## Background
We are a start-up that patrols car parks for their operators. Guards cannot be on every level at night, and our first customers want units on site soon. We need a battery-driven, wheeled patrol robot that takes cameras round a car park. It works by radio control, by following a guard or along a stored route, and it also carries cones and barriers on its back. We plan for 50 a year.

## Goals
- Carry 100 kg on a flat top no higher than 500 mm.
- Climb 10° ramps with that load, and stay put on them if power fails.
- Reach 7 km/h on the level, and run 4 hours on a charge.
- Cross 75 mm speed humps without grounding.
- Turn round within a 2.5 m lane.
- Show its state by a light at least 0.9 m above the ground.
- Have an emergency stop (ISO 13850) at either end. Staff must then be able to push the robot aside.
- Pack to under 1.1 m high, without tools, for our vans.
- Let one person change the battery in five minutes, and replace a failed wheel drive on site.

## Constraints
- It passes a 750 mm doorway, fits a lift 1,300 mm deep, and weighs at most 100 kg without load.
- It meets wet floors, spray and showers.
- Our chargers suit a 25.9 V lithium-ion battery.
- Our two pan-tilt Wi-Fi cameras are 80 mm across, with two M4 threads 62 mm apart. They keep their own 100 V plug-in adapters.
- Our satellite antenna is 150 mm across, has a 5/8-11 thread and needs open sky.
- The maker is a builder of small vehicles with machining, sheet-metal, welding and printing shops. It can call on foundries, moulders, extruders, spring and gear makers, platers and electronics assemblers.

## Design

## What the ramp, the hump and the lane ask

I plan for 84 kg empty, so 184 kg loaded. On 10° the slope pulls with 184 × 9.81 × sin 10° = 313 N. With 2% rolling resistance that is 349 N, or 349 × 0.16 m / 4 = 14 N·m at each of four 320 mm wheels. Holding still takes 12.5 N·m a wheel.

A level wheel carries 184 × 9.81 / 4 = 451 N on average. For a drop off a kerb I take 1.9 kN, about four times that; it sizes the stub axles and kingpin plates.

The lane, the doorway and the van settle the layout.

| Question | Options | Outcome |
|---|---|---|
| Steering | Skid; front axle only; both axles | Skid steering scrubs the tyres on every turn. With 33.5° of inner lock on a 755 mm wheelbase, front steering sweeps about 3.6 m. Both axles sweep about 2.25 m: chosen. |
| Drive | Central motor with shafts; a motor in each hub | Shafts would have to cross steered, sprung axles and the battery's place. Hub motors: chosen. |
| Springing | None; independent arms; rigid axles on leaves | Without springs, one wheel lifts where a ramp is met at an angle. Arms need many pivots. A leaf locates and springs an axle in one piece: chosen. |
| Mast | Fixed; telescopic; folding | The antenna's top at 1,281 mm will not go into the van. A telescope has to store cable. Folding: chosen. |
| Camera supply | 9 V converter; inverter | The converter is lighter, but the 100 V adapters must stay. A 2.3 kg inverter: chosen. |

## A flat top above four steered wheels

The tyre takes 320 mm of height, springing 40, the rail 90 and the deck 3, so the load lies at 453 mm. At an even bounce of 25 mm, 15 mm of height remain between tyre and frame.

The frame is 800 × 380 mm, of slotted 45 × 90 profile. At 50 a year a welded frame would need a jig and machining after welding. Profile is sawn and screwed, and its slots let us move sensors on the first units.

The 3.04 mm deck spans 290 mm between the rails. With 1,000 N spread evenly it bends with 1,000 × 290 / 8 / 888 mm³ = 41 MPa, against a yield of about 190 MPa, and sinks about 3 mm.

The battery lies low, in a cradle between the axles, and slides out to the left. Under the deck, a gasketed tray holds the controller, contactor and fuses.

## One leaf to locate each axle

Each leaf is 6.35 mm spring steel, 100 mm wide and waisted to 80. It gives 31 N/mm, and two coils add 4.5 each, so an axle has 40 N/mm. A 100 kg load sinks the body by 981 / 80 = 12 mm on average.

At full bounce the leaf carries 31 × 25 = 775 N at 333 mm from the edge of its root: 775 × 333 / 672 mm³ = 384 MPa. Hardened spring steel yields above 1,000 MPa, but fatigue at the laser-cut edges, with the twist of roll added, has to be worked out. The root pries on its three M8 screws with about 4 kN each. The screws therefore go into a solid 88.9 × 38.1 mm bar, not into slot nuts. Keys on the bar's ends stand in the sills' slots and stop it turning. Two 12 mm dowels at each end of a leaf square the axle.

Dampers limit droop, and polyurethane buffers on their rods limit bounce.

## Motor, gears and brake inside a 203 mm bead

| Wheel | Needed | Available |
|---|---|---|
| Ramp, loaded | 14 N·m | 12 for 30 minutes, 30 peak |
| Holding on the ramp | 12.5 N·m | 0.8 × 25 = 20 N·m |
| Speed | 7 km/h | 133 rpm × π × 0.32 m = 8.0 km/h |

A flat 180 W motor gives 0.52 N·m at 3,330 rpm. Three spur stages (17:51, 17:51, 18:50) make 25:1, and at 93% that is 12 N·m. The spring-applied brake meshes with the first gear.

The wheel runs on a 6904 and a 6804 bearing, one on each side of the tyre's plane. The rim splits into drum and cover, so the foam-filled tyre is pushed on without levers. The motor's lead leaves through the hollow stub axle and ends in a socket at its tip. A wheel comes off as a unit after one plug and one M16 nut.

## Steering against an 86.5 mm offset

The tyre's plane lies 86.5 mm outside the kingpin. If one wheel pulls at its peak and its partner does not, the servo sees 30 / 0.16 × 0.0865 = 16 N·m with the wheels straight. It is rated at 20 and peaks at 38. Crank and knuckle arms are nearly equal in length. The arms lean in, which gives 33.5° on the inner wheel and 25° on the outer.

## What each family is made from

| Pieces | Material | Process at 50 robots a year | What it asks of the shape |
|---|---|---|---|
| Rails, members, posts, beams, masts | 6063-T6 | Standard profile, sawn and drilled | Square cuts; screws in the cores |
| Cradle bar | 6061-T6 | Sawn, milled | Leaf threads and dowel seats from one side |
| Deck, tray, battery bay, camera shelf | 5052-H32 | Laser, most bent | One thickness each, open corners |
| Clamps, kingpin plates, servo brackets | S235 | Laser, some bent | Kingpin seats milled after bending |
| Leaves | Spring steel | Laser, milled seats | Flat, no bends |
| Knuckles, motor plates, gear brackets | 7075-T6 | Milled | Bearing seats reached from the ends |
| Hub drums and covers | A356 | Sand cast, turned | Draft, ribs round the screws |
| Stub axles, kingpins, drive flanges | 42CrMo4 | Turned | Steps that fall toward the ends |
| Gears and gear shafts | 16MnCr5 | Hobbed, case hardened | Run-out room for the hob |
| Collars, motor cups | 6061-T6 | Turned | Fits in one chucking |
| Spring seats | Acetal | Turned | Round |
| Switch shelf, sonar housings | PA12 | Nylon powder printing | Free form, no tool |

Motors, brakes, servos, dampers, ball joints, tyres, drivers, scanners and the computer are bought.

## Seeing, stopping and being pushed

A 270° scanner stands on each end, with two ultrasonic sensors below it. Each mast has a stop button with two contacts. One contact breaks the feed of the contactor's coil and the brakes; the other breaks the drivers' enable line. A spring-return key switch lifts all four brakes while it is held, so the robot can be pushed. One person can't hold a loaded robot on a ramp, so a relay in the key's feed shuts the brakes once a wheel turns faster than 2 km/h, until the key is let go. The drivers' logic and the wheels' speed sensors run on the control supply, which stays on when the contactor opens. The relay rests closed, so that a dead controller can't lock the wheels; then only letting go of the key stops the robot.

## Leads that move

Each wheel's cable is clipped near both plugs. The 230 mm loop between the clips takes steering and springing. Mast cables loop past the hinge. All peaks together are 122 A, so the breaker is 125 A and the main leads 16 mm².

## Order of assembly

1. Screw the frame together, hang the cradle, then fit the drivers, tray and deck.
2. Build each hub on the bench: gears and brake, motor, cup and axle, then drum, tyre and cover.
3. Build each axle aside with its wheels and servo, and lift it in on its leaf. Drive the root dowels last, when the screws have drawn the axles up.
4. Add masts and sensors, open the deck to plug in the harness, then set the toe and test the stop circuit.

## Check against the brief

- **100 kg load:** met for a spread load, missed for barriers; concentrated loads to be tested. The watt meter and its leads take up part of the deck, the inverter stands 77 mm above it on the left, and barriers must fit between the masts, 800 mm apart. A barrier could crush the main leads and start a fire, so meter, junction stud, breaker and leads must all sit beside the frame, below the deck's level. Their places and the leads' bends have to be worked out together with the inverter's sealed case, which takes up the same side. That case must end below the deck's level too, so that longer barriers can lie across; their lengths have still to be asked.
- **Top under 500 mm:** met, 453 mm.
- **10° ramp:** torque met, 14 of 30 N·m; climbing time not shown. 14 N·m is above the 12 N·m that the motors give for 30 minutes, so continuous climbing is not covered. How long they can climb in their closed hubs has to be worked out and set against the longest ramps; if that is too short, the motors must be larger. Holding is met.
- **7 km/h:** met, 8.0 km/h.
- **4 hours:** to be tested. 25.9 × 51.2 = 1,326 Wh allows 331 W on average.
- **75 mm hump:** met. 117 mm at rest, 92 mm under the cradle at full bounce.
- **2.5 m lane:** met by geometry, about 2.25 m.
- **Doorway and lift:** met. 606 mm wide, about 670 mm at full lock, 1,114 mm long.
- **100 kg empty:** met at the planned 84 kg; first unit to be weighed.
- **Light at 0.9 m:** met, the lowest lamp starts at 1.03 m.
- **Packing:** met. 924 mm folded, freed by a hand lever.
- **Stops:** one at either end, but ISO 13850 is missed: it asks for yellow behind the red button, and the model has a white lid in front and a dark grey box at the rear. Both need a yellow ground; the rest of the conformity is to be tested.
- **Pushing aside:** not yet shown on level floors. Rolling takes 184 × 9.81 × 0.02 = 36 N loaded; gears and motors add their drag, so the effort is to be tested, with a charged battery. On a 10° ramp, staff would have to hold up to 313 N with the brakes off. That is too much for one person, so the brakes close by themselves, even with the key held, above 2 km/h, a slow walk. They pull with 4 × 20 / 0.16 = 500 N against the 313 N, which stops the robot in about 0.2 m once they grip; to be tested on the ramp. With a flat battery, a spare or the charger must feed the brakes.
- **Battery change:** time to be tested. Two plugs and one M8 screw, which needs a key.
- **Wheel drive on site:** to be tested.
- **25.9 V, cameras, antenna:** met. The battery has 25.9 V; each camera sits on two M4 screws 62 mm apart, and the inverter has two 100 V sockets; the antenna stands on a 5/8-11 thread, its dome above everything else.
- **Radio control, following, stored route:** to be tested. Receiver, scanners and navigation computer are in the model; their software isn't.
- **Wet floors and showers:** missed for spray and showers. Tray, drivers and hubs are sealed, which a spray test must prove for tray and hubs, and the computer, breaker, 12 V converter, servos, scanners, receiver, voltmeter, buzzer, lamps, switches and charging socket are IP65 types. But the inverter has an open fan, the watt meter has vents, and the battery, cameras, adapters and ultrasonic sensors have no stated sealing. Wet 100 V parts can give a shock, so a fanless inverter must go with the adapters into a sealed case, whose heat and width have to be worked out; the cameras need covers that let them pan and tilt, and the watt meter and ultrasonic sensors need sealed types. Water in the battery can short it and start a fire, so it must be a sealed type too, with a gasket under its fuse cover.

Two more weak spots remain. The scanners look out nearly 0.6 m above the ground, so low objects depend on the ultrasonic sensors. A child on the ground could be run over. Safety is missed here: each end needs a second, safety-rated scanner, mounted low and wired into the stop circuit; its place has to be worked out, and its range must cover the loaded stopping distance downhill. The model below has neither these scanners, nor the yellow grounds behind the stop buttons, nor the main leads beside the frame, nor the case, covers and sealed types still missing for showers; all must be in it before it is released. Servo and damper pass within a few millimetres at full droop and roll, which I will check on the first axle.

design.py (build123d, millimetres) builds the pieces and their assembly, and ends with product, the parts list, where each made piece names the folder of its shop programs. Its other words: bodies: what moves as one, the first standing still; joins: how the copies of a body hold; joints: a tree, each at 0 in the pose drawn; stops: copies that meet at the end of a range; loops: pins that close a linkage; couples: gears, screws, belts and cables; rolls: how it runs on the floor; springs: their two ends; cables: drawn only; order: each copy with the way it comes from, and how far; show: about six seconds of the product at work; along: threaded on before the wire is fixed; carries: the load of its use; yearly: how many are made in a year; spec: the ratings, loads, sizes and flows of such a product; drives: what moves each axis; tools: tool points with their payload. Part 1 of 5:

FILE: design.py
"""Z is up, the tall mast is at the front (-y), and the inverter hangs on the left side (+x)."""
import math
from collections import defaultdict

from build123d import *


# ---------------------------------------------------------------- stock and fits
THIN, SHEET, PLATE, THICK = 1.9, 3.04, 6.35, 9.53
BEARING_GRIP, PRESS, SLIP = 0.008, 0.04, 0.05  # shafts are k5 and fixed seats N7; the kingpins slip into their bearings
DRUM_GRIP, FLOATING = 0.02, 0.01  # the drum's P7 seat, for a C3 bearing, is still tight 55 K warmer; a floating outer ring slides in H7
WHEEL_GRIP = 0.03  # ground bores on ground shafts
LEAD_IN, BORE_LEAD = 0.5, 0.3
CLEAR = {3: 3.4, 4: 4.5, 5: 5.5, 6: 6.6, 8: 9}
COUNTERSINK = {d: 2.24 * d for d in CLEAR}  # ISO 10642
WASHER_T = 1.6
PITCH = {3: 0.5, 4: 0.7, 5: 0.8, 6: 1, 8: 1.25, 14: 1, 16: 1.5}
BEARINGS = {"698": (8, 19, 6), "6804": (20, 32, 7), "6002": (15, 32, 9), "6904": (20, 37, 9)}  # bore, outside, width

# ---------------------------------------------------------------- frame: 45 series profile with 10 mm slots
P = 45
H = P / 2
SLOT_W, LIP, SLOT_DEPTH, CORE_D = 10, 4, 14, 6.8
CORE_THREAD, ACCESS_D, CAP_T = 22, 14, 3
TONGUE_W, TONGUE_H = SLOT_W - 0.6, 3  # keeps a printed piece from turning on its one screw
FRAME_L, FRAME_W = 800, 380
FRAME_TOP = 450
FRAME_BOTTOM = FRAME_TOP - 2 * P
UPPER_SLOT, LOWER_SLOT = FRAME_TOP - H, FRAME_BOTTOM + H
SIDE = FRAME_W / 2
RAIL_X, INSIDE = SIDE - H, SIDE - P
AXLE_Y = FRAME_L / 2 - H
RAIL_L = FRAME_L - 2 * CAP_T
CROSS_Y = -228
DECK_LAP = 8
SMALL_BRACKET = dict(leg=45, width=40, wall=5, hole=H)
LARGE_BRACKET = dict(leg=86, width=43, wall=6, hole=55)

# ---------------------------------------------------------------- cradle
SILL_Z, POST_Y = 170.5, 137.5
SILL_TOP, SILL_BOTTOM = SILL_Z + H, SILL_Z - H
CRADLE_END = POST_Y + H
POST_L, SILL_L = FRAME_BOTTOM - SILL_TOP, 2 * (CRADLE_END - CAP_T)
CORNER_HOLES = [(0, 74.5), (0, 41.5), (7.5, 0), (-25.5, 0)]  # from where post and sill cross
MEMBER_W, MEMBER_T, MEMBER_R, ROOT_THREAD = 88.9, 38.1, 1, 24  # solid bar: at full bounce a leaf pries with 4.2 kN on each of its three screws
SILL_KEY_W, SILL_KEY_GAP, SILL_KEY_R = SLOT_W - 0.2, 68, 6.5  # two keys on each end of the bar stand in the sill's 10 mm slot, so that the leaves cannot turn it
BATTERY_L, BATTERY_W, BATTERY_H, RUNNER_H = 340, 220, 89, 12
BATTERY_Z = SILL_TOP + THIN
BATTERY_X, BATTERY_SOCKET_DEPTH, BATTERY_POLE_PITCH = SIDE - 0.5, 25, 22
MAIN_PLUG = dict(y=-75, z=40, width=46, thickness=21, reach=30)
CHARGE_PLUG = dict(y=-90, z=82, width=18, thickness=14, reach=12)
PLUG_LATCH_W, PLUG_LATCH_T, PLUG_BARB, PLUG_BARB_Z = 8, 1.5, 0.7, -3
HANDLE_Y, HANDLE_Z, HANDLE_W, HANDLE_H = 20, 42, 130, 50
FUSE_BAY_Z, FUSE_BAY_L, FUSE_BAY_W, FUSE_BAY_DEPTH, FUSE_COVER_T = 85, 96, 20, 16, 2
MAIN_FUSE_X, MAIN_FUSE_PITCH, MAIN_FUSE_TAB, CHARGE_FUSE_X = 12, 51, 1.5, -35
BLADE_W, BLADE_T, BLADE_L, BLADE_PITCH = 5.2, 0.65, 6.5, 9.3  # ISO 8820-3 type C
BAY_W, BAY_H, BAY_LIP, BAY_STOP = BATTERY_W + 3, BATTERY_H + RUNNER_H + 2, 16, 40
BAY_SCREWS = [(RAIL_X, H), (-RAIL_X, -85), (-RAIL_X, 85)]
BATTERY_KEY_L, BATTERY_KEY_W = 260, 12  # a rib under the battery: the wrong way round, it meets the head of the bay's first screw
LATCH_Z, LATCH_LAP, LATCH_TRAVEL, PANEL_Z, PANEL_H = 280, 12, 16, 329, 58
DRIVER_X, DRIVER_Z, DRIVER_W, DRIVER_H, DRIVER_T = 0, 268, 230, 120, 36
DRIVER_SCREWS = [(x, y) for x in (-105, 105) for y in (-45, 45)]
DRIVER_EAR_Z = 235
DRIVER_SUPPLY_X, DRIVER_SERVO_X, DRIVER_SOCKET_Z, SOCKET_H = 70, -40, 12, 6
PLUG_THREAD, PLUG_NOSE_D, PLUG_NOSE_L, PLUG_FLAT, SOCKET_SHANK = 14, 10, 4.5, 1, 14  # M14 x 1: the socket passes through the axle nut
ELBOW_D, ELBOW_Z, ELBOW_L, COUPLING_D = 12, 7.5, 12, 17
CLIP_W, CLIP_T, CLIP_R, CLIP_REACH, CLIP_POST_D, CLIP_POST_HOLE, CLIP_POST_H = 10, 1.6, 5, 12, 7.1, 7, 10
DRIVER_PLUG_Z, DRIVER_CLIP_Z = 295, 262
TRAY_Y0, TRAY_Y1, TRAY_Z, TRAY_LIP = -203, 352, 362, 20
GASKET_T, GASKET_W, GASKET_LAP, SPACER_D, SPACER_HOLE, SPACER_H = 6, 20, 2, 8, 7.7, 4  # a spacer on each of the deck's screws sets the gasket's squeeze
TRAY_TOP, TRAY_X = FRAME_TOP - SPACER_H, INSIDE - WASHER_T  # washers take up the room between tray and rails
TRAY_SCREWS_Y = (-150, 300)
DECK_SCREWS = [(x, y) for x in (-131, 131) for y in (-180, -10, 160, 330)]
GROMMET_D = 25
PANEL_GROMMETS = [(-42, 0), (70, -11)]  # for the converter's leads, and the main ones
MAIN_D, FEED_D = 8, 6  # silicone wire of 16 and 10 mm2
GLAND_D, GLANDS = 16, [(28, 115), (28, 75)]  # plus and minus
ENTRY_X, ENTRY_Y = DRIVER_SUPPLY_X, CRADLE_END + SHEET + DRIVER_SOCKET_Z  # above the drivers' sockets
# Sealed cable entries in the tray's floor: where each stands (x, y, turn), and the cables that pierce it (diameter, x, y)
ENTRIES = {"Drive entry": ([(ENTRY_X, -ENTRY_Y, 0), (-ENTRY_X, ENTRY_Y, 0)], [(FEED_D, 5.5, 0), (FEED_D, -2, 0), (2.5, -7.5, 0)]),
           "Axle entry": ([(0, -ENTRY_Y, 0), (0, ENTRY_Y, 180)], [(6, 0, 0), (5, 0, -6.7)]),
           "Mast entry": ([(-ENTRY_X, -ENTRY_Y, 0)], [(5, -2, 5), (4, 4.5, 2), (2.5, -6, -4.5)]),
           "Sonar entry": ([(ENTRY_X, ENTRY_Y, 0)], [(2.5, 0, 0)]),
           "Panel entry": ([(105, -40, 0)], [(3, -4, -5), (3, 0, 5), (3, -5, 1), (3, 5, 0)])}
BOARD_L, BOARD_W, BOARD_T, BOARD_CORNER, BOARD_AT, STANDOFF_H = 160, 110, 1.6, 2, (-45, 40), 8
BOARD_HOLES = [(x, y) for x in (-50, 50) for y in (-75, 0, 75)]
PLUG_H = 7
PLUGS = {"computer": (-37, -68), "front station": (-17, -68), "tower": (6, -68), "front axle": (29, -68), "supply": (-30, 68), "rear stop": (0, 68), "rear axle": (29, 68),
         "front right sonar": (-46, -50), "front left sonar": (46, -50), "rear right sonar": (-46, 50), "rear left sonar": (46, 50),
         "receiver": (46, -30), "voltmeter": (46, -15), "buzzer": (46, 15), "contactor": (46, 30)}  # on the board
CONTACTOR_AT, FUSES_AT, UNIT_SCREW_PITCH, POLE_PITCH = (85, 15), (85, 95), 40, 18
FUSES_H, FEED_STUD_X, FEED_STUD_D = 22, -22, 10

# ---------------------------------------------------------------- suspension
# An axle's rate is 40 N/mm: 31 from its leaf, and 4.5 from each coil, whose preload carries the empty body.
# 100 kg on the middle of the deck sink the front by 10 and the rear by 15; the buffers touch at 22. At full bounce the leaf bears 390 MPa.
LEAF_T = PLATE
LEAF_W, LEAF_WAIST, LEAF_LAND, LEAF_GAP = 100, 80, 8, 0.5
BEAM_SCREWS_X, ROOT_SCREWS_X = (-17, 17), (-17, 0, 17)
DOWEL_X, DOWEL_D, DOWEL_L, DOWEL_DEPTH, DOWEL_FIT = 35, 12, 35, 33, 0.02  # two at each end of a leaf square the axle, and take its yaw
ROOT_DOWEL_L, DOWEL_SLOT = 24, 1  # one hole of each pair is a slot, which takes up the error in their pitch
LEAF_Z = SILL_BOTTOM - LEAF_T
LEAF_PIVOT = 150
GROUND_CLEARANCE = 117
HAT_WEB, HAT_FOOT, HAT_SPAN = 82, 98, 127  # its legs lean to clear the die
HAT_DROP = LEAF_Z - SHEET - GROUND_CLEARANCE
BOUNCE, ROLL = 25, 6
BEAM_L, BEAM_BOLTS = 220, (64, 98)
KINGPIN_X = RAIL_X
KING_PLATE_T = THICK  # a wheel load of 1.9 kN bends the upper plate with 145 MPa
KING_PLATE_X, JOGGLE_X, JOGGLE, JOGGLE_ANGLE, JOGGLE_R = 52, 106, 21.5, 33, 12  # leaves the knuckle 0.6 of end play
BUSH_D, BUSH_BORE, BUSH_SPIGOT_D, BUSH_SPIGOT_L, BUSH_SEAT = 15, 8.4, 11, 4.5, 5  # hollow dowels round the beam's bolts line the two kingpins up
SPRING_D, SPRING_WIRE, SPRING_COILS, SPRING_PRELOAD = 44, 4, 9, 26
SEAT_FLANGE, SEAT_H, UPPER_SEAT_FLOOR, LOWER_SEAT_FLOOR = 8, 22, 9.5, 14
BUFFER_D, BUFFER_H, BUFFER_GRIP = 22, 25, 0.2  # on the damper's rod, so that it meets the tube squarely in bounce and in roll
LOWER_SEAT_Z = SILL_TOP + KING_PLATE_T
SPRING_L = FRAME_BOTTOM - LOWER_SEAT_Z - 2 * SEAT_FLANGE
DAMPER_LOW_X, DAMPER_TOP_X, DAMPER_PLATE_PITCH = 102, 120, 34
DAMPER_L = math.hypot(DAMPER_TOP_X - DAMPER_LOW_X, LOWER_SLOT - SILL_Z)
DAMPER_D, DAMPER_TUBE_END, DAMPER_ROD_D = 28, 132, 8
DAMPER_COLLAR, DAMPER_KNOB_D, DAMPER_KNOB_Z = 14, 10, 102
BALL_D, BALL_RISE, BALL_STUD_L, SOCKET_L, SOCKET_THREAD = 13, 13, 16, 30, 16  # DIN 71802 C13 M8

# ---------------------------------------------------------------- steering
TYRE_D, TYRE_W, BEAD_D, TRACK = 320, 57, 203, 508  # ETRTO 57-203
TYRE_RIB_D = 256  # a moulded ring on each side wall
WHEEL_Z = TYRE_D / 2
KNUCKLE_H, KNUCKLE_T, KNUCKLE_D, ARM_T = 63, 40, 46, 16
ARM_TIP = (-12, 68)  # leans in for Ackermann steering
ARM_CLIP = (-16, 59)  # holds the cable clear of the beam at full lock
CRANK_PIN, CRANK_Z, CRANK_LOCK = (14, 66), 200, 30
HORN_D, HORN_PCD, HORN_PILOT, HORN_PIN_D, HORN_PIN_L = 36, 24, 10, 5, 4
SERVO_X0, SERVO_X1, SERVO_W, SERVO_H, SERVO_Z = -32, 82, 60, 56, 215
SERVO_GLAND, SERVO_SEAM_X = (SERVO_X0, 0, 12), 8
SERVO_SCREWS = [(-16, -22), (75, -20), (75, 6)]
SERVO_FOOT_X, WINDOW_X, WINDOW_Y, WINDOW_Z = 54, 42, 12, 195  # the crank swings through the window
TIE_INNER = (CRANK_PIN[0], CRANK_PIN[1], CRANK_Z - BALL_RISE)
TIE_OUTER = (KINGPIN_X + ARM_TIP[0], ARM_TIP[1], WHEEL_Z + ARM_T / 2 + BALL_RISE)
TIE_ENGAGE, TIE_THREAD, TIE_D, TOMMY_D = 12, 22, 9.525, 3
TIE_L = math.dist(TIE_INNER, TIE_OUTER) - 2 * (SOCKET_L - TIE_ENGAGE)
THRUST_T = SILL_TOP - WHEEL_Z - KNUCKLE_H / 2 - SLIP
KINGPIN_SPIGOT_D, KINGPIN_SPIGOT_L = 12, 9.4

# ---------------------------------------------------------------- hub: z runs outward from the tyre's middle plane
KNUCKLE_FACE = KINGPIN_X + KNUCKLE_T / 2 - TRACK / 2
NUT_RECESS_D, NUT_RECESS = 34, 11
AXLE_NUT_HEX, AXLE_NUT_H = 14.9, 19.1  # ISO 10512 M16 x 1.5: 7 of its hexagon stand out of the recess for the spanner
NUT_SEAT = KNUCKLE_FACE - KNUCKLE_T + NUT_RECESS
RIM_R, BEAD_R, BEAD_Z, WEB_Z, FLANGE_Z, SPIGOT_R = 111, BEAD_D / 2, 19, 24, 26.5, 98.5
HUB_IN, HUB_OUT, HUB_PCD, HUB_SCREWS = -54, 49, 174, 8
INNER_BEARING_Z, DRUM_BOSS_Z, SEAL_D, SEAL_BORE, SEAL_T = -49.5, -37.5, 32, 25, 4
CIRCLIP_T, CIRCLIP_GROOVE_D, CIRCLIP_GROOVE_W = 1.5, 39, 1.6  # DIN 472 37 x 1.5; with the shoulder it locates the wheel both ways
OUTER_BEARING_Z, END_FLOAT = 30, 0.3  # all three bearings in the gear bracket float
BEAD_STRETCH, BEAD_SQUEEZE, LIP_GRIP, WHEEL_CABLE_D = 0.5, 0.75, 0.3, 6
AXLE_D, AXLE_BORE, AXLE_TIP, AXLE_FLANGE_D, AXLE_PCD, AXLE_PILOT = 20, 8, -120, 56, 42, 16
KEY_W, KEY_L, KEY_Z, KEY_SEAT, KEYWAY_TOP = 6, 20, -81, 3.5, 12.8  # DIN 6885 A 6 x 6
CUP_Z, CUP_FLOOR, CUP_R, CUP_PCD, CUP_SCREW_ANGLE = -30.5, 4, 68, 124, 20
MOTOR_D, MOTOR_FLANGE, MOTOR_PILOT, MOTOR_SHAFT = 112, 2, 24, 8
MOTOR_PLATE_Z0, MOTOR_PLATE_Z1, BRACKET_Z0, BRACKET_Z1 = -4, 3.5, 28.5, 36.5
MODULE, BACKLASH = 1, 0.06
PINION_Z, WHEEL_TEETH, LAST_PINION_Z, OUTPUT_TEETH = 17, 51, 18, 50  # 25 : 1 in three stages
GEAR_CENTRES = MODULE * (PINION_Z + WHEEL_TEETH) / 2
GEAR_W, GEAR_BORE, PINION_W = 6.5, 10, 7
SHAFT_END_D, SHAFT_END_L, PINION_PLAY = 6, 7.5, 0.02  # h6 ends of motor and brake; a pinion slides on, over its key, with retaining compound
PINION_KEY_W, PINION_KEY_L, PINION_KEY_SEAT, PINION_KEYWAY_TOP = 2, 6, 1.2, 4  # DIN 6885 A 2 x 2
FIRST_PLANE, SECOND_PLANE, THIRD_PLANE = 4.5, 12, 19.5
SQUARE, SQUARE_GRIP, SQUARE_END, OUTPUT_SHOULDER, HUB_WASHER_D = 15, 0.03, 45, 23, 24  # steel in steel: 67 MPa on the flats at 30 N m
DRIVE_FLANGE_D, DRIVE_FACE, DRIVE_PILOT, DRIVE_PCD = 60, 44, 32, 48
SOCKET_D, PILLAR_D, PILLAR_SPIGOT, PILLAR_BORE = 12, 12, 8, 5.2
BRAKE_D, BRAKE_Z1, BRAKE_SCREW_Z = 42, 27.5, 21.5


def polar(radius, degrees):
    return (radius * math.cos(math.radians(degrees)), radius * math.sin(math.radians(degrees)))


FIRST_SHAFT, SECOND_SHAFT, BRAKE_AT = polar(GEAR_CENTRES, 0), polar(GEAR_CENTRES, 60), (GEAR_CENTRES, -GEAR_CENTRES)
PILLARS = [polar(40, a) for a in (120, 195, 270)]
BRAKE_SCREWS = [(BRAKE_AT[0] + dx, BRAKE_AT[1] - 5) for dx in (-16, 16)]
CUP_SCREWS = [polar(CUP_PCD / 2, CUP_SCREW_ANGLE + 90 * k) for k in range(4)]
AXLE_SCREWS = [polar(AXLE_PCD / 2, 45 + 90 * k) for k in range(4)]
RIM_ANGLES = [360 / HUB_SCREWS * (k + 0.5) for k in range(HUB_SCREWS)]
RIM_SCREWS = [polar(HUB_PCD / 2, angle) for angle in RIM_ANGLES]
DRIVE_SCREWS = [polar(DRIVE_PCD / 2, 120 * k) for k in range(3)]
TACHO_AT, SOCKET_AT = (-22, 0), polar(46, 232)

# ---------------------------------------------------------------- masts and what they carry
MAST_Y, MAST_Z0, MAST_Z1 = FRAME_L / 2 + H, FRAME_TOP - P, 795
HINGE_RISE, HINGE_BASE, HINGE_WASHER, WASHER_BORE = 35, 12.5, 1, 8.5
HINGE_Z = MAST_Z1 + HINGE_RISE
LOCK_PLATE_D, LOCK_SCREW_DROP, LOCK_THREAD = 24, HINGE_RISE - HINGE_BASE / 2, 10
LEVER_STUD_L = 50  # through the whole thread of the foot
UPPER_MAST_Z, UPPER_MAST_L = HINGE_Z + HINGE_RISE, 300
ANTENNA_Z, ANTENNA_D = 1224, 150
ANTENNA_THREAD, ANTENNA_PITCH = 15.875, 2.309  # 5/8-11 UNC, the survey pole thread
TOWER_D, TOWER_X, TOWER_Z, TOWER_TOP, TOWER_LAMP, TOWER_CAP, TOWER_FOOT_T = 50, 48.5, 922, 1229, 64, 6, 8
TIE_Z, MAST_TIES = 1145, {"front": (610, 670), "rear": (610,)}
DISC_SPRING_D, DISC_SPRING_BORE, DISC_SPRING_T = 20, 8.2, 1
SCANNER_Z, SCANNER_REACH, SCANNER_OUT, SCANNER_PLATE_W = 532, 112, 52, 95
SCANNER_SCREWS = [(x, SCANNER_OUT + y) for x in (-31, 31) for y in (-18, 18)]
SHELF_H, SHELF_W, SHELF_D, SHELF_WALL, SHELF_SCREW_Z, BOX_SCREW_PITCH = 68, 100, 70, 5, -42, 82
BOX_Z, BOX_L, BOX_D, BOX_BASE_H, BOX_LID_H, BOX_GAP = 935, 166, 68, 39, 19, 3
STOP_BOX_Z, STOP_BOX_W, STOP_BOX_D, STOP_BOX_H, STOP_BOX_SCREWS = 722, 52, 46, 46, (-32, -10)
STOP_BUTTON_OUT = 33  # its head stands clear of the camera above it
PUSH_BUTTON = (24, 9)  # diameter and height of the head
CAMERA_D, CAMERA_SCREW_PITCH, CAMERA_Z, CAMERA_OUT, CAMERA_BACK, CAMERA_DROP = 80, 62, 598, 44, 10, 30
SONAR_X, SONAR_L, SONAR_OUT, SONAR_H, SONAR_APEX, SONAR_PITCH, SONAR_EYE = 70, 74, 42, 41, 22, 22, 16
SONAR_SCREW_X, SONAR_NOTCH_X = 11, 67.5
COMPUTER_X, COMPUTER_SOCKETS, COMPUTER_SOCKET_Z = 45, (-330, -303, -276), 420
CHARGE_Y, CONVERTER_Y, BREAKER_Y = 4, -85, -9
METER_L, METER_W, METER_H, METER_AT, METER_TURN = 86, 44, 24, (82, 14), 20
STUD_Y, STUD_D, STUD_H, STUD_BASE, STUD_SCREW_PITCH = 5, 28, 28, 6, 46
INVERTER_Y0, INVERTER_L, INVERTER_T, INVERTER_Z0, INVERTER_H = 57, 315, 72, 390, 140
INVERTER_SCREWS = [(INVERTER_Y0 - 11, UPPER_SLOT), (120, LOWER_SLOT), (330, LOWER_SLOT)]
INVERTER_END_T, INVERTER_END_SCREWS = 3, [(y, z) for y in (-61, 61) for z in (11, 63)]
FAN_AT, FAN_SCREW_PITCH = (4, 36), 50
EARTH_Y, LUG_L, LUG_T, LUG_BARREL, CONTACT_WASHER_T = 42, 15, 1, 5, 1.2
SEAM = 0.6  # width and depth of the joints in bought cases

UP = (Align.CENTER, Align.CENTER, Align.MIN)
DOWN = (Align.CENTER, Align.CENTER, Align.MAX)
X, Y, Z = Vector(1, 0, 0), Vector(0, 1, 0), Vector(0, 0, 1)


# ================================================================ sketches that several pieces share
def half_section(points):
    """A turned piece's outline, as (radius, z), in the plane through its axis; a third number rounds that corner."""
    with BuildSketch(Plane.XZ) as section:
        with BuildLine():
            Polyline(*[p[:2] for p in points], close=True)
        make_face()
        for r, z, rounding in (p for p in points if len(p) == 3):
            fillet(section.vertices().sort_by_distance((r, z))[0], rounding)
    return section.sketch


def outline(points, radius=0, plane=Plane.XY):
    """A closed outline with rounded corners."""
    with BuildSketch(plane) as shape:
        with BuildLine():
            Polyline(*points, close=True)
        make_face()
        if radius:
            fillet(shape.vertices(), radius)
    return shape.sketch


def lobes(circles, plane=Plane.XY):
    """The outline that a band takes round circles (x, y, radius), given counter-clockwise."""
    spans = []
    for (x0, y0, r0), (x1, y1, r1) in zip(circles, circles[1:] + circles[:1]):
        normal = math.degrees(math.atan2(y1 - y0, x1 - x0) - math.acos((r0 - r1) / math.hypot(x1 - x0, y1 - y0)))
        spans.append((normal, Vector(x0, y0) + polar(r0, normal), Vector(x1, y1) + polar(r1, normal)))
    with BuildSketch(plane) as shape:
        with BuildLine():
            for (x, y, r), (before, _, _), (normal, start, end) in zip(circles, spans[-1:] + spans, spans):
                CenterArc((x, y), r, before, (normal - before) % 360)
                Line(start, end)
        make_face()
    return shape.sketch


def bent_section(path, t, radius, plane):
    """Bent sheet seen on edge: the path is the middle of the sheet, and each corner a bend of that inside radius."""
    points = [Vector(*p) for p in path]
    ways = [(b - a).normalized() for a, b in zip(points, points[1:])]
    lefts = [Z.cross(w) for w in ways]
    mitres = [lefts[0], *((a + b) / (1 + a.dot(b)) for a, b in zip(lefts, lefts[1:])), lefts[-1]]
    with BuildSketch(plane) as section:
        with BuildLine():
            Polyline(*[p + m * t / 2 for p, m in zip(points, mitres)], *[p - m * t / 2 for p, m in zip(points, mitres)][::-1], close=True)
        make_face()
        for p, m, a, b in zip(points[1:-1], mitres[1:-1], ways, ways[1:]):
            inward = m * math.copysign(t / 2, a.cross(b).Z)
            fillet(section.vertices().sort_by_distance(p + inward)[0], radius)
            fillet(section.vertices().sort_by_distance(p - inward)[0], radius + t)
    return section.sketch


def profile_section(cells):
    """45 x 45 or 45 x 90 slotted profile, the long side along x."""
    width = cells * P
    cores = [((k - (cells - 1) / 2) * P, 0) for k in range(cells)]
    half = [(SLOT_W / 2, 0), (SLOT_W / 2, -LIP), (11, -LIP), (11, -10), (7, -SLOT_DEPTH)]
    slot = [(-x, y) for x, y in half] + half[::-1]
    mouths = [Location((x, side * H), 90 - 90 * side) for x, _ in cores for side in (1, -1)] + [Location((side * width / 2, 0), -90 * side) for side in (1, -1)]
    with BuildSketch() as section:
        RectangleRounded(width, P, 3)
        with Locations(*mouths):
            Polygon(*slot, align=None, mode=Mode.SUBTRACT)
        with GridLocations(width - 11.5, P - 11.5, 2, 2):
            Rectangle(7.5, 7.5, mode=Mode.SUBTRACT)
        with Locations(*cores):
            Circle(CORE_D / 2, mode=Mode.SUBTRACT)
        if cells == 2:
            right = [(9.5, -20.5), (9.5, -11.5), (14, -7), (14, 7), (9.5, 11.5), (9.5, 20.5)]
            Polygon(*right, *[(-x, y) for x, y in right[::-1]], align=None, mode=Mode.SUBTRACT)
    return section.sketch


def spur_teeth(teeth, z):
    """Involute spur teeth, 20 degrees, with one tooth on +x."""
    pitch_r, alpha = MODULE * teeth / 2, math.radians(20)
    base, tip, root = pitch_r * math.cos(alpha), pitch_r + MODULE, pitch_r - 1.25 * MODULE
    foot = max(base, root)

    def half_angle(r):
        at_r = math.acos(min(base / r, 1))
        return math.degrees((math.pi * MODULE / 2 - BACKLASH) / (2 * pitch_r) + math.tan(alpha) - alpha - math.tan(at_r) + at_r)

    with BuildSketch(Plane.XY.offset(z)) as gear:
        with BuildLine():
            for k in range(teeth):
                middle, step = 360 * k / teeth, 360 / teeth
                for side in (-1, 1):
                    ThreePointArc(*[polar(r, middle + side * half_angle(r)) for r in (foot, (foot + tip) / 2, tip)])
                    if root < foot:
                        Line(polar(root, middle + side * half_angle(foot)), polar(foot, middle + side * half_angle(foot)))
                CenterArc((0, 0), tip, middle - half_angle(tip), 2 * half_angle(tip))
                CenterArc((0, 0), root, middle + half_angle(foot), step - 2 * half_angle(foot))
        make_face()
    return gear.sketch


def at(point, z=Z, x=None):
    """The place at a point whose z axis, and x axis if it matters, point those ways."""
    z = Vector(z).normalized()
    x = Vector(x) if x is not None else (X if abs(z.X) < 0.9 else Y)
    return Plane(Vector(point), x - z * x.dot(z), z).location


def lead_in(d):
    """Chamfers the mouth of a bore at each current location."""
    Cone(d / 2, d / 2 + BORE_LEAD, BORE_LEAD, align=DOWN, mode=Mode.SUBTRACT)


def seat_of(size, grip=BEARING_GRIP):
    bore, outside, width = BEARINGS[size]
    return bore, outside - grip, width


def seam(plane, length, width, radius):
    """The groove where two parts of a case meet, round a section of that size."""
    with BuildPart() as groove:
        with BuildSketch(plane):
            Rectangle(length + 1, width + 1)
            RectangleRounded(length - 2 * SEAM, width - 2 * SEAM, radius, mode=Mode.SUBTRACT)
        extrude(amount=SEAM / 2, both=True)
    return groove.part


def on(z, points):
    return [(x, y, z) for x, y in points]


# ================================================================ frame
def slotted_bar(cells, length, tapped_ends=(), bolts=()):
    """A length of profile along z. Bolts, as (x, z), enter from +y and bear on the floor of that slot."""
    with BuildPart() as bar:
        extrude(profile_section(cells), length, dir=Z)
        for z in tapped_ends:
            with Locations((0, 0, z)):
                with GridLocations(P, 0, cells, 1):
                    Hole(4, CORE_THREAD)
        for x, z in bolts:
            with Locations(at((x, H, z), Y)):
                CounterBoreHole(CLEAR[8] / 2, ACCESS_D / 2, LIP + 1, P)
    return bar.part


def rail_bolts(up):
    ends = [(x, RAIL_L / 2 + y) for x in (-H, H) for y in (-AXLE_Y, AXLE_Y)]
    return ends + [(H, RAIL_L / 2 + up * CROSS_Y)]


SILL_BOLTS = [(0, SILL_L / 2 + y) for y in (-H, H)]


def make_left_rail():
    return slotted_bar(2, RAIL_L, bolts=rail_bolts(1))


def make_right_rail():
    return slotted_bar(2, RAIL_L, bolts=rail_bolts(-1))


def make_end_member():
    return slotted_bar(2, 2 * INSIDE, (0, 2 * INSIDE))


ROOT_SCREWS = [(x, y) for x in ROOT_SCREWS_X for y in (-H, H)]
ROOT_DOWELS = [(x, y) for x in (-DOWEL_X, DOWEL_X) for y in (-H, H)]
MEMBER_ENDS = [((side * INSIDE, y, H), side) for side in (-1, 1) for y in (-H, H)]


def sill_key_gap(side):
    """Parts the two keys on one end of the cradle member, and leaves its screws free."""
    with BuildSketch() as gap:
        with Locations((side * RAIL_X, 0)):
            RectangleRounded(P, SILL_KEY_GAP, SILL_KEY_R)
    return gap.sketch


def make_cradle_member():
    """Lies flat between the sills, keyed into their slots, and holds the roots of both leaves on its underside, at z = 0."""
    with BuildPart() as member:
        Box(2 * INSIDE, MEMBER_W, MEMBER_T, align=UP)
        fillet(member.edges().filter_by(Axis.X), MEMBER_R)
        with Locations((0, 0, H)):
            Box(2 * (INSIDE + LIP), MEMBER_W, SILL_KEY_W)
        for side in (-1, 1):
            extrude(sill_key_gap(side), MEMBER_T, dir=Z, mode=Mode.SUBTRACT)
        with Locations(*[at((*p, 0), -Z) for p in ROOT_SCREWS]):
            CounterBoreHole(CORE_D / 2, 4, ROOT_THREAD)
        with Locations(*[at((*p, 0), -Z) for p in ROOT_DOWELS]):
            Hole((DOWEL_D - DOWEL_FIT) / 2)
        with Locations(*[at(p, X * side) for p, side in MEMBER_ENDS]):
            CounterBoreHole(CORE_D / 2, 4, CORE_THREAD, CORE_THREAD + 3)
    return member.part


def make_cross_member():
    return slotted_bar(1, 2 * INSIDE, (0, 2 * INSIDE))


def make_post():
    return slotted_bar(1, POST_L)


def make_sill():
    return slotted_bar(1, SILL_L, bolts=SILL_BOLTS)


MAST_BOLTS = [(0, UPPER_SLOT - MAST_Z0)]


def make_mast():
    return slotted_bar(1, MAST_Z1 - MAST_Z0, (MAST_Z1 - MAST_Z0,), MAST_BOLTS)


def make_upper_mast():
    return slotted_bar(1, UPPER_MAST_L, (0, UPPER_MAST_L))


def make_end_cap():
    with BuildPart() as cap:
        with BuildSketch():
            RectangleRounded(P, P, 3)
        extrude(amount=CAP_T)
        chamfer(cap.edges().group_by(Axis.Z)[-1], 1)
        Cylinder((CORE_D + PRESS) / 2, 10, align=DOWN)  # the pin's barbs are left off
        with Locations((0, 0, CAP_T)):
            Hole(5, 1)
    return cap.part


def make_bracket(leg, width, wall, hole):
    """Die-cast corner bracket: its legs lie along +y and +z, and ribbed cheeks join them."""
    cheek, play = 4, 4
    with BuildPart() as bracket:
        extrude(outline([(0, 0), (leg, 0), (leg, wall), (wall, leg), (0, leg)], plane=Plane.YZ), width / 2, both=True)
        with Locations((0, wall, wall)):
            Box(width - 2 * cheek, leg, leg, align=(Align.CENTER, Align.MIN, Align.MIN), mode=Mode.SUBTRACT)
        for side in (-1, 1):
            with BuildSketch(Plane.YZ.offset(side * width / 2)):
                for reach in range(26, leg - 4, 11):
                    with Locations((reach / 2 + wall / 2, reach / 2 + wall / 2)):
                        SlotOverall((reach - 2 * wall) * 1.3, 4, rotation=-45)
            extrude(amount=1.5, both=True, mode=Mode.SUBTRACT)
        with BuildSketch(Plane.XY, Plane((0, 0, 0), -X, Y)):
            with Locations((0, hole + play / 2)):
                SlotCenterToCenter(play, CLEAR[8], rotation=90)
        extrude(amount=wall, mode=Mode.SUBTRACT)
    return bracket.part


def make_corner_plate():
    with BuildPart() as plate:
        extrude(outline([(-41, -20), (22, -20), (22, 20), (20, 24), (20, 91), (-20, 91), (-20, 20), (-41, 20)], 4), SHEET, dir=Z)
        with Locations(*CORNER_HOLES):
            Hole(CLEAR[8] / 2)
    return plate.part


# ================================================================ cradle and electronics bay
BAY_X0 = SIDE - BATTERY_L - 1
BAY_SPAN, BAY_STOP_W = (1 - SIDE, SIDE - 1), 120
BAY_NOTCH_X, BAY_NOTCH_W = BAY_X0 + 2 * THIN, BAY_STOP_W + 4 * THIN
BAY_HALF = [((BAY_W + THIN) / 2, THIN / 2), ((BAY_W + THIN) / 2, 1.5 * THIN + BAY_H), ((BAY_W + THIN) / 2 - BAY_LIP, 1.5 * THIN + BAY_H)]
BAY_PATH = [(-y, z) for y, z in BAY_HALF[::-1]] + BAY_HALF
BAY_STOP_PATH = [(BAY_X0 - THIN / 2, BAY_STOP), (BAY_X0 - THIN / 2, THIN / 2), (BAY_NOTCH_X, THIN / 2)]


def make_battery_bay():
    """A lipped channel from sill to sill that the battery slides into, with a stop at its far end."""
    with BuildPart() as bay:
        extrude(bent_section(BAY_PATH, THIN, THIN, Plane.YZ.offset(BAY_SPAN[0])), BAY_SPAN[1] - BAY_SPAN[0], dir=X)
        with Locations((BAY_NOTCH_X, 0)):
            Box(P, BAY_NOTCH_W, P, align=(Align.MAX, Align.CENTER, Align.CENTER), mode=Mode.SUBTRACT)
        extrude(bent_section(BAY_STOP_PATH, THIN, THIN, Plane.XZ), BAY_STOP_W / 2, both=True)
        with Locations(*on(THIN, BAY_SCREWS)):
            Hole(CLEAR[8] / 2, THIN)
    return bay.part


def make_battery_latch():
    """With its screw loosened, it slides back and frees the battery."""
    with BuildPart() as latch:
        with BuildSketch():
            with Locations((BATTERY_W / 2 - LATCH_LAP - POST_Y, 0)):
                RectangleRounded(56, 24, 4, align=(Align.MIN, Align.CENTER))
            with Locations((-LATCH_TRAVEL / 2, 0)):
                SlotCenterToCenter(LATCH_TRAVEL, CLEAR[8], mode=Mode.SUBTRACT)
        extrude(amount=PLATE)
    return latch.part


GAUGES = {"Receiver": (-85, 50, 38), "Voltmeter": (28, 52, 54), "Buzzer": (98, 24, 54)}  # place along the panel, width, height
GAUGE_SCREW_PITCH = 24


def make_gauge_panel():
    with BuildPart() as panel:
        with BuildSketch():
            RectangleRounded(2 * CRADLE_END - 4, PANEL_H, 4)
            with GridLocations(2 * POST_Y, 0, 2, 1):
                Circle(CLEAR[8] / 2, mode=Mode.SUBTRACT)
            with Locations(*PANEL_GROMMETS):
                Circle(GROMMET_D / 2, mode=Mode.SUBTRACT)
            for y, _, _ in GAUGES.values():
                with Locations((y, 0)):
                    Circle(4, mode=Mode.SUBTRACT)
                    with GridLocations(0, GAUGE_SCREW_PITCH, 1, 2):
                        Circle(CLEAR[3] / 2, mode=Mode.SUBTRACT)
        extrude(amount=THIN)
    return panel.part


DRIVER_CLIPS = {side: (side * (DRIVER_W / 2 + SOCKET_H + ELBOW_Z + CLIP_REACH), DRIVER_CLIP_Z - DRIVER_Z) for side in (-1, 1)}


def make_driver_plate():
    x, y, ear = DRIVER_W / 2 + 2, DRIVER_H / 2, DRIVER_EAR_Z - DRIVER_Z
    right = [(x, -y), (SIDE - 2, -y), (SIDE - 2, ear + 35), (x, ear + 35), (x, y)]
    with BuildPart() as plate:
        extrude(outline(right[1:] + [(-a, b) for a, b in right[:0:-1]], 5), SHEET, dir=Z)
        with Locations((-RAIL_X, ear), (RAIL_X, ear)):
            Hole(CLEAR[8] / 2)
        with Locations(*DRIVER_SCREWS):
            Hole(CLEAR[4] / 2)
        with Locations(*DRIVER_CLIPS.values()):
            Hole(CLIP_POST_HOLE / 2)
    return plate.part


def unit_screws(centre):
    return [(centre[0] + side * UNIT_SCREW_PITCH / 2, centre[1]) for side in (-1, 1)]


STANDOFFS = [(BOARD_AT[0] + x, BOARD_AT[1] + y) for x, y in BOARD_HOLES]
TRAY_H = TRAY_TOP - TRAY_Z
TRAY_CORNER = 2.5 * THIN  # each wall stops so far short of the corner
TRAY_END_W = 2 * (TRAY_X - TRAY_CORNER)
CLINCH_HOLE, CLINCH_THREAD, STANDOFF_D, STANDOFF_HOLE = 5.4, 8.5, 4.2, 4.1
TRAY_FLOOR_HOLES = [([p[:2] for places, _ in ENTRIES.values() for p in places], GROMMET_D), (GLANDS, GLAND_D + 0.2), (unit_screws(CONTACTOR_AT) + unit_screws(FUSES_AT), CLEAR[4])]
TRAY_SPAN = (TRAY_Y0 + TRAY_CORNER, TRAY_Y1 - TRAY_CORNER)
TRAY_HALF = [(TRAY_X - THIN / 2, THIN / 2), (TRAY_X - THIN / 2, TRAY_H - THIN / 2), (TRAY_X - TRAY_LIP, TRAY_H - THIN / 2)]
TRAY_PATH = [(-x, z) for x, z in TRAY_HALF[::-1]] + TRAY_HALF
TRAY_END_PATH = [(TRAY_Y0 + THIN / 2, TRAY_H), (TRAY_Y0 + THIN / 2, THIN / 2), (TRAY_Y1 - THIN / 2, THIN / 2), (TRAY_Y1 - THIN / 2, TRAY_H)]


def make_control_tray():
    """A box between the rails, with lips for the deck's screws; the underside of its floor is at z = 0."""
    with BuildPart() as tray:
        extrude(bent_section(TRAY_PATH, THIN, THIN, Plane.XZ.offset(-TRAY_SPAN[0])), TRAY_SPAN[1] - TRAY_SPAN[0], dir=Y)
        extrude(bent_section(TRAY_END_PATH, THIN, THIN, Plane.YZ), TRAY_END_W / 2, both=True)
        for points, d in (*TRAY_FLOOR_HOLES, (STANDOFFS, STANDOFF_HOLE)):
            with Locations(*on(THIN, points)):
                Hole(d / 2, THIN)
        with Locations(*on(TRAY_H, DECK_SCREWS)):
            Hole(CLINCH_HOLE / 2, THIN)
        with Locations(*[at((0, y, UPPER_SLOT - TRAY_Z), X) for y in TRAY_SCREWS_Y]):
            Hole(CLEAR[8] / 2, INSIDE)
    return tray.part


def make_corner_seal():
    """Fills the open seam where two walls of the tray meet; the tray's outer corner is on the z axis."""
    with BuildPart() as bead:
        Box(TRAY_CORNER, TRAY_CORNER, TRAY_H, align=Align.MIN)
        fillet(bead.edges().sort_by_distance((0, 0, 0))[:3], 2 * THIN)
    return bead.part


def make_deck_gasket():
    """Stuck under the deck, and drawn free: the tray's lips and end walls squeeze it by a third."""
    length = TRAY_Y1 - TRAY_Y0 + 2 * GASKET_LAP
    with BuildPart() as gasket:
        with BuildSketch():
            with Locations((0, (TRAY_Y0 + TRAY_Y1) / 2)):
                RectangleRounded(2 * TRAY_X, length, 2)
                RectangleRounded(2 * (TRAY_X - GASKET_W), length - 2 * GASKET_W, 4, mode=Mode.SUBTRACT)
        extrude(amount=GASKET_T)
        with Locations(*DECK_SCREWS):
            Hole(SPACER_HOLE / 2)
    return gasket.part


def make_deck():
    """Lies on the inner edges of the frame, and shuts the control tray. No cable passes through it: it draws out to the right from under the watt meter."""
    y0, y1 = CROSS_Y + H - DECK_LAP, AXLE_Y - H + DECK_LAP
    with BuildPart() as deck:
        with BuildSketch():
            with Locations((0, (y0 + y1) / 2)):
                RectangleRounded(2 * (INSIDE + DECK_LAP), y1 - y0, 4)
        extrude(amount=SHEET)
        with Locations(*on(SHEET, DECK_SCREWS)):
            CounterSinkHole(CLEAR[4] / 2, COUNTERSINK[4] / 2, counter_sink_angle=90)
    return deck.part


# ================================================================ suspension
LEAF_L = FRAME_L / 2 - LEAF_GAP
LEAF_ROOT = AXLE_Y - H
LEAF_HOLES = [(x, 0) for x in BEAM_SCREWS_X] + [(x, LEAF_ROOT) for x in ROOT_SCREWS_X]
LEAF_DOWELS, LEAF_SLOTS = ([(x, y) for y in (0, LEAF_ROOT)] for x in (-DOWEL_X, DOWEL_X))


def dowel_slot(point, width):
    """Lies along x, in line with the round hole of its pair."""
    with BuildSketch() as slot:
        with Locations(point):
            SlotCenterToCenter(DOWEL_SLOT, width)
    return slot.sketch


def make_leaf():
    """Locates an axle, and bends and twists with it; its origin is under the beam."""
    half_span, dip = LEAF_ROOT / 2 - H - LEAF_LAND, (LEAF_W - LEAF_WAIST) / 2
    radius = (half_span ** 2 + dip ** 2) / (2 * dip)
    with BuildPart() as leaf:
        with BuildSketch():
            with Locations((0, LEAF_L / 2 - H)):
                RectangleRounded(LEAF_W, LEAF_L, 4)
            with Locations(*[(side * (LEAF_WAIST / 2 + radius), LEAF_ROOT / 2) for side in (-1, 1)]):
                Circle(radius, mode=Mode.SUBTRACT)
        extrude(amount=LEAF_T)
        with Locations(*LEAF_HOLES):
            Hole(CLEAR[8] / 2)
        with Locations(*LEAF_DOWELS):
            Hole((DOWEL_D + DOWEL_FIT) / 2)
        for point in LEAF_SLOTS:
            extrude(dowel_slot(point, DOWEL_D + DOWEL_FIT), LEAF_T, dir=Z, mode=Mode.SUBTRACT)
    return leaf.part


def make_leaf_clamp():
    with BuildPart() as clamp:
        with BuildSketch():
            RectangleRounded(LEAF_W, P, 4)
            with Locations(*[(x, 0) for x in BEAM_SCREWS_X]):
                Circle(CLEAR[8] / 2, mode=Mode.SUBTRACT)
        extrude(amount=PLATE)
    return clamp.part


HAT_PATH = [(-HAT_SPAN / 2, -HAT_DROP), (-HAT_FOOT / 2, -HAT_DROP), (-HAT_WEB / 2, 0), (HAT_WEB / 2, 0), (HAT_FOOT / 2, -HAT_DROP), (HAT_SPAN / 2, -HAT_DROP)]
HAT_HOLES = [(ROOT_SCREWS, CLEAR[8]), (ROOT_DOWELS, ACCESS_D)]  # the dowels are driven last, when the screws have drawn the axles up against their coils


def make_centre_clamp():
    with BuildPart() as hat:
        extrude(bent_section([(y, z + SHEET / 2) for y, z in HAT_PATH], SHEET, SHEET, Plane.YZ), LEAF_W / 2, both=True)
        for points, d in HAT_HOLES:
            with Locations(*points):
                Hole(d / 2)
    return hat.part


BEAM_DOWELS = [(0, -H, z) for z in (-DOWEL_X, DOWEL_X)]
BEAM_BUSHES = [(0, -H, side * z) for side in (-1, 1) for z in BEAM_BOLTS]


def make_axle_beam():
    with BuildPart() as beam:
        extrude(profile_section(1), BEAM_L / 2, both=True)
        with Locations(*[at(p, -Y) for p in BEAM_BUSHES]):
            Hole(BUSH_D / 2)
        with Locations(*[at(p, -Y) for p in BEAM_DOWELS]):
            Hole((DOWEL_D - DOWEL_FIT) / 2, DOWEL_DEPTH)
    return beam.part


BUSH_R, BUSH_SPIGOT_R = (BUSH_D + PRESS) / 2, (BUSH_SPIGOT_D - DOWEL_FIT) / 2
BUSH_END = [(BUSH_SPIGOT_R - BORE_LEAD, H + BUSH_SPIGOT_L), (BUSH_SPIGOT_R, H + BUSH_SPIGOT_L - BORE_LEAD), (BUSH_SPIGOT_R, H), (BUSH_R - BORE_LEAD, H), (BUSH_R, H - BORE_LEAD)]


def make_beam_bush():
    """Pressed through the beam. Its spigots locate both kingpin plates, and its shoulders keep the bolt from crushing the profile."""
    with BuildPart() as bush:
        end = [(BUSH_BORE / 2, H + BUSH_SPIGOT_L), *BUSH_END]
        revolve(half_section(end + [(r, -z) for r, z in end[::-1]]), Axis.Z)
    return bush.part


def kingpin_plate_outline(end=KINGPIN_X):
    with BuildSketch() as shape:
        with Locations((KING_PLATE_X, 0)):
            Rectangle(end - KING_PLATE_X, P, align=(Align.MIN, Align.CENTER))
        fillet(shape.vertices().group_by(Axis.X)[0], 4)
        with Locations((end, 0)):
            Circle(H)
    return shape.sketch


INNER_BUSH, OUTER_BUSH = ((x, 0) for x in BEAM_BOLTS)


def kingpin_plate_holes(beam_face):
    """Bolt holes and the kingpin's seat, and the bushes' blind seats in the face at that height."""
    with BuildPart() as holes:
        with Locations(INNER_BUSH, OUTER_BUSH):
            Cylinder(CLEAR[8] / 2, 2 * P)
        with Locations((KINGPIN_X, 0)):
            Cylinder(KINGPIN_SPIGOT_D / 2, 2 * P)
        with BuildSketch(Plane.XY.offset(beam_face)):
            add(dowel_slot(INNER_BUSH, BUSH_SPIGOT_D))
            with Locations(OUTER_BUSH):
                Circle(BUSH_SPIGOT_D / 2)
        extrude(amount=BUSH_SEAT, both=True)
    return holes.part


def make_upper_kingpin_plate():
    with BuildPart() as plate:
        extrude(kingpin_plate_outline(), KING_PLATE_T, dir=Z)
        add(kingpin_plate_holes(0), mode=Mode.SUBTRACT)
    return plate.part


JOGGLE_START = JOGGLE_X + (JOGGLE_R + KING_PLATE_T / 2) * math.tan(math.radians(JOGGLE_ANGLE / 2))
JOGGLE_END = JOGGLE_START + JOGGLE / math.tan(math.radians(JOGGLE_ANGLE))
JOGGLE_PATH = [(x, KING_PLATE_T / 2 - drop) for x, drop in ((KING_PLATE_X, 0), (JOGGLE_START, 0), (JOGGLE_END, JOGGLE), (KINGPIN_X + H, JOGGLE))]


def make_lower_kingpin_plate():
    with BuildPart() as plate:
        extrude(bent_section(JOGGLE_PATH, KING_PLATE_T, JOGGLE_R, Plane.XZ), P, both=True)
        extrude(kingpin_plate_outline(), P, both=True, mode=Mode.INTERSECT)
        add(kingpin_plate_holes(KING_PLATE_T), mode=Mode.SUBTRACT)
    return plate.part


def make_damper_plate():
    with BuildPart() as plate:
        with BuildSketch():
            RectangleRounded(DAMPER_PLATE_PITCH + 26, 28, 8)
            with GridLocations(DAMPER_PLATE_PITCH, 0, 2, 1):
                Circle(CLEAR[8] / 2, mode=Mode.SUBTRACT)
        extrude(amount=PLATE)
    return plate.part


SEAT_R, SEAT_SPIGOT_R = SPRING_D / 2, SPRING_D / 2 - SPRING_WIRE - 0.5
UPPER_SEAT_POCKET, LOWER_SEAT_POCKET = 17, 12.5
SEAT = [(0, 0), (SEAT_R, 0), (SEAT_R, SEAT_FLANGE), (SEAT_SPIGOT_R, SEAT_FLANGE), (SEAT_SPIGOT_R, SEAT_FLANGE + SPRING_WIRE), (SEAT_SPIGOT_R - 2, SEAT_H), (0, SEAT_H)]  # the spigot tapers, so that the coil can lean


def make_upper_seat():
    with BuildPart() as seat:
        revolve(half_section(SEAT), Axis.Z)
        with Locations((0, 0, SEAT_H)):
            CounterBoreHole(CLEAR[8] / 2, UPPER_SEAT_POCKET / 2, SEAT_H - UPPER_SEAT_FLOOR)
    return seat.part


def make_lower_seat():
    with BuildPart() as seat:
        revolve(half_section(SEAT), Axis.Z)
        with Locations((0, 0, SEAT_H)):
            CounterBoreHole(CLEAR[6] / 2, LOWER_SEAT_POCKET / 2, SEAT_H - LOWER_SEAT_FLOOR)
    return seat.part


def make_spring():
    with BuildPart() as spring:
        Cylinder(SPRING_D / 2, SPRING_L, align=UP)
        Hole(SPRING_D / 2 - SPRING_WIRE)
    return spring.part

def make_buffer():
    """Its backing cup, at z = 0, bears on the upper ball socket; the cup is drawn as one with it."""
    r, bore = BUFFER_D / 2, (DAMPER_ROD_D - BUFFER_GRIP) / 2
    with BuildPart() as buffer:
        revolve(half_section([(bore, 0), (r, 0, 1), (r, 9), (r - 2, 12), (r - 0.5, 16), (r - 2.5, BUFFER_H, 1.5), (bore, BUFFER_H)]), Axis.Z)
    return buffer.part


PISTON_Z = 80


def make_damper_tube():
    """z runs up from the middle of the lower ball."""
    with BuildPart() as tube:
        r, end = DAMPER_D / 2, DAMPER_TUBE_END
        revolve(half_section([(0, SOCKET_L - TIE_ENGAGE), (4, SOCKET_L - TIE_ENGAGE), (4, SOCKET_L), (r - 1, SOCKET_L), (r + 1, SOCKET_L + 2),
                              (r + 1, SOCKET_L + DAMPER_COLLAR), (r, SOCKET_L + DAMPER_COLLAR), (r, end - 5), (r - SEAM, end - 4.5), (r, end - 4), (r, end - 1), (r - 1, end),
                              (DAMPER_ROD_D / 2 + SLIP, end), (DAMPER_ROD_D / 2 + SLIP, end - 10), (r - 2, end - 10), (r - 2, SOCKET_L + 8), (0, SOCKET_L + 8)]), Axis.Z)
        with Locations(at((0, 1.5 - r, DAMPER_KNOB_Z), -Y)):
            Cylinder(DAMPER_KNOB_D / 2, 5, align=UP)  # sets the damping
    return tube.part


def make_damper_rod():
    with BuildPart() as rod:
        with Locations((0, 0, PISTON_Z)):
            Cylinder(DAMPER_D / 2 - 2 - SLIP, 10)
            Cylinder(DAMPER_ROD_D / 2, DAMPER_L - SOCKET_L + TIE_ENGAGE - PISTON_Z, align=UP)
    return rod.part


def make_ball_stud():
    with BuildPart() as stud:
        Sphere(BALL_D / 2)
        Cylinder(BALL_D / 4, BALL_RISE, align=DOWN)
        with BuildSketch(Plane.XY.offset(-BALL_RISE)):
            RegularPolygon(5.5, 6, major_radius=False)
        extrude(amount=4)
        with Locations((0, 0, -BALL_RISE)):
            Cylinder(4, BALL_STUD_L, align=DOWN)
    return stud.part


def make_ball_socket():
    with BuildPart() as socket:
        Sphere(10)
        with Locations(at((0, 0, 0), X)):
            Cylinder(6.5, SOCKET_L, align=UP)
        with Locations((0, 0, -4.5)):
            Cylinder(9, 8, align=DOWN, mode=Mode.SUBTRACT)
        Sphere(BALL_D / 2 + 0.03, mode=Mode.SUBTRACT)
        with Locations(at((SOCKET_L, 0, 0), X)):
            Hole(4, SOCKET_THREAD)
    return socket.part


# ================================================================ steering
KING_BORE, KING_SEAT, KING_W = seat_of("6002")
KING_RELIEF_D, KING_RELIEF = 26, 1.5


def knuckle_body():
    with BuildSketch() as body:
        Circle(KNUCKLE_D / 2)
        Rectangle(KNUCKLE_T, KNUCKLE_D, mode=Mode.INTERSECT)
    return body.sketch


def knuckle_arm():
    with BuildSketch() as arm:
        add(knuckle_body())
        add(lobes([(0, 0, 16), (*ARM_TIP, 11)]))
        fillet([v for v in arm.vertices() if v.Y > 12 and abs(v.X) < KNUCKLE_T / 2 - 0.5 and v.Y < KNUCKLE_D / 2], 8)
    return arm.sketch


def make_knuckle():
    """The wheel's axle runs along +x and the arm along +y; turned over, it serves the other side."""
    with BuildPart() as knuckle:
        extrude(knuckle_body(), KNUCKLE_H / 2, both=True)
        extrude(knuckle_arm(), ARM_T / 2, both=True)
        for side in (-1, 1):
            with Locations(at((0, 0, side * KNUCKLE_H / 2), Z * side)):
                CounterBoreHole(KING_RELIEF_D / 2, KING_SEAT / 2, KING_W, KING_W + KING_RELIEF)
                lead_in(KING_SEAT)
        with BuildSketch(Plane.YZ):
            Circle(AXLE_D / 2)
            Rectangle(KEYWAY_TOP, KEY_W, align=(Align.MIN, Align.CENTER))
        extrude(amount=KNUCKLE_T, both=True, mode=Mode.SUBTRACT)
        with Locations(at((KNUCKLE_T / 2, 0, 0), X)):
            lead_in(AXLE_D)
        with Locations(at((-KNUCKLE_T / 2, 0, 0), -X)):
            Hole(NUT_RECESS_D / 2, NUT_RECESS)
        with Locations(ARM_TIP):
            Hole(4)
        with Locations(ARM_CLIP):
            Hole(2)
    return knuckle.part


def stepped(*steps):
    """A shaft's outline from (diameter, from z, to z) steps, with a lead-in at each end."""
    points = [p for d, z0, z1 in steps for p in ((d / 2, z0), (d / 2, z1))]
    (r0, z0), (r1, z1) = points[0], points[-1]
    return [(0, z0), (r0 - LEAD_IN, z0), (r0, z0 + LEAD_IN), *points[1:-1], (r1, z1 - LEAD_IN), (r1 - LEAD_IN, z1), (0, z1)]


KINGPIN = stepped((KINGPIN_SPIGOT_D + PRESS, -KINGPIN_SPIGOT_L, 0), (19, 0, THRUST_T), (KING_BORE - 0.02, THRUST_T, THRUST_T + KING_W))


def make_kingpin():
    with BuildPart() as pin:
        revolve(half_section(KINGPIN), Axis.Z)
        Hole(3)
    return pin.part


TIE_ROD = stepped((8, 0, TIE_THREAD), (TIE_D, TIE_THREAD, TIE_L - TIE_THREAD), (8, TIE_L - TIE_THREAD, TIE_L))


def make_tie_rod():
    """A right-hand and a left-hand thread: a pin through the cross hole turns the rod, and sets the toe."""
    with BuildPart() as rod:
        revolve(half_section(TIE_ROD), Axis.Z)
        with Locations(at((0, 0, TIE_L / 2), X)):
            Hole(TOMMY_D / 2)
    return rod.part


HORN_SCREWS = [polar(HORN_PCD / 2, 45 + 90 * k) for k in range(4)]
HORN_PINS = [(side * HORN_PCD / 2, 0) for side in (-1, 1)]  # they carry the torque
CRANK_PINS = [(side * CRANK_PIN[0], CRANK_PIN[1]) for side in (1, -1)]


def make_crank():
    with BuildPart() as crank:
        extrude(lobes([(0, 0, 19), *[(*p, 11) for p in CRANK_PINS]]), PLATE, dir=Z)
        Hole(HORN_PILOT / 2 + 0.1)
        with Locations(*HORN_SCREWS):
            Hole(CLEAR[4] / 2)
        with Locations(*HORN_PINS):
            Hole(HORN_PIN_D / 2)
        with Locations(*CRANK_PINS):
            Hole(8.2 / 2)
    return crank.part


SERVO_BRACKET_X0, SERVO_BRACKET_Z0 = -SERVO_X1, SILL_Z - 14
SERVO_BRACKET_PATH = [(-SERVO_W / 2, SERVO_Z - SHEET / 2), (H + SHEET / 2, SERVO_Z - SHEET / 2), (H + SHEET / 2, SERVO_BRACKET_Z0)]


def make_servo_bracket():
    """An angle on the beam's inner face whose shelf reaches over the beam; in the axle's own frame."""
    with BuildPart() as bracket:
        extrude(bent_section(SERVO_BRACKET_PATH, SHEET, SHEET, Plane.YZ.offset(SERVO_BRACKET_X0)), SERVO_X1 - SERVO_BRACKET_X0, dir=X)
        with Locations((0, WINDOW_Y, WINDOW_Z)):
            Box(2 * WINDOW_X, P, P, align=(Align.CENTER, Align.MIN, Align.MIN), mode=Mode.SUBTRACT)
        with Locations((0, 0, SERVO_Z)):
            Hole(HORN_D / 2 + 2, SHEET + 1)
        with Locations(*on(SERVO_Z, SERVO_SCREWS)):
            Hole(CLEAR[5] / 2, SHEET + 1)
        with Locations(*[at((side * SERVO_FOOT_X, H, SILL_Z), Y) for side in (-1, 1)]):
            Hole(CLEAR[8] / 2, SHEET + 1)
    return bracket.part
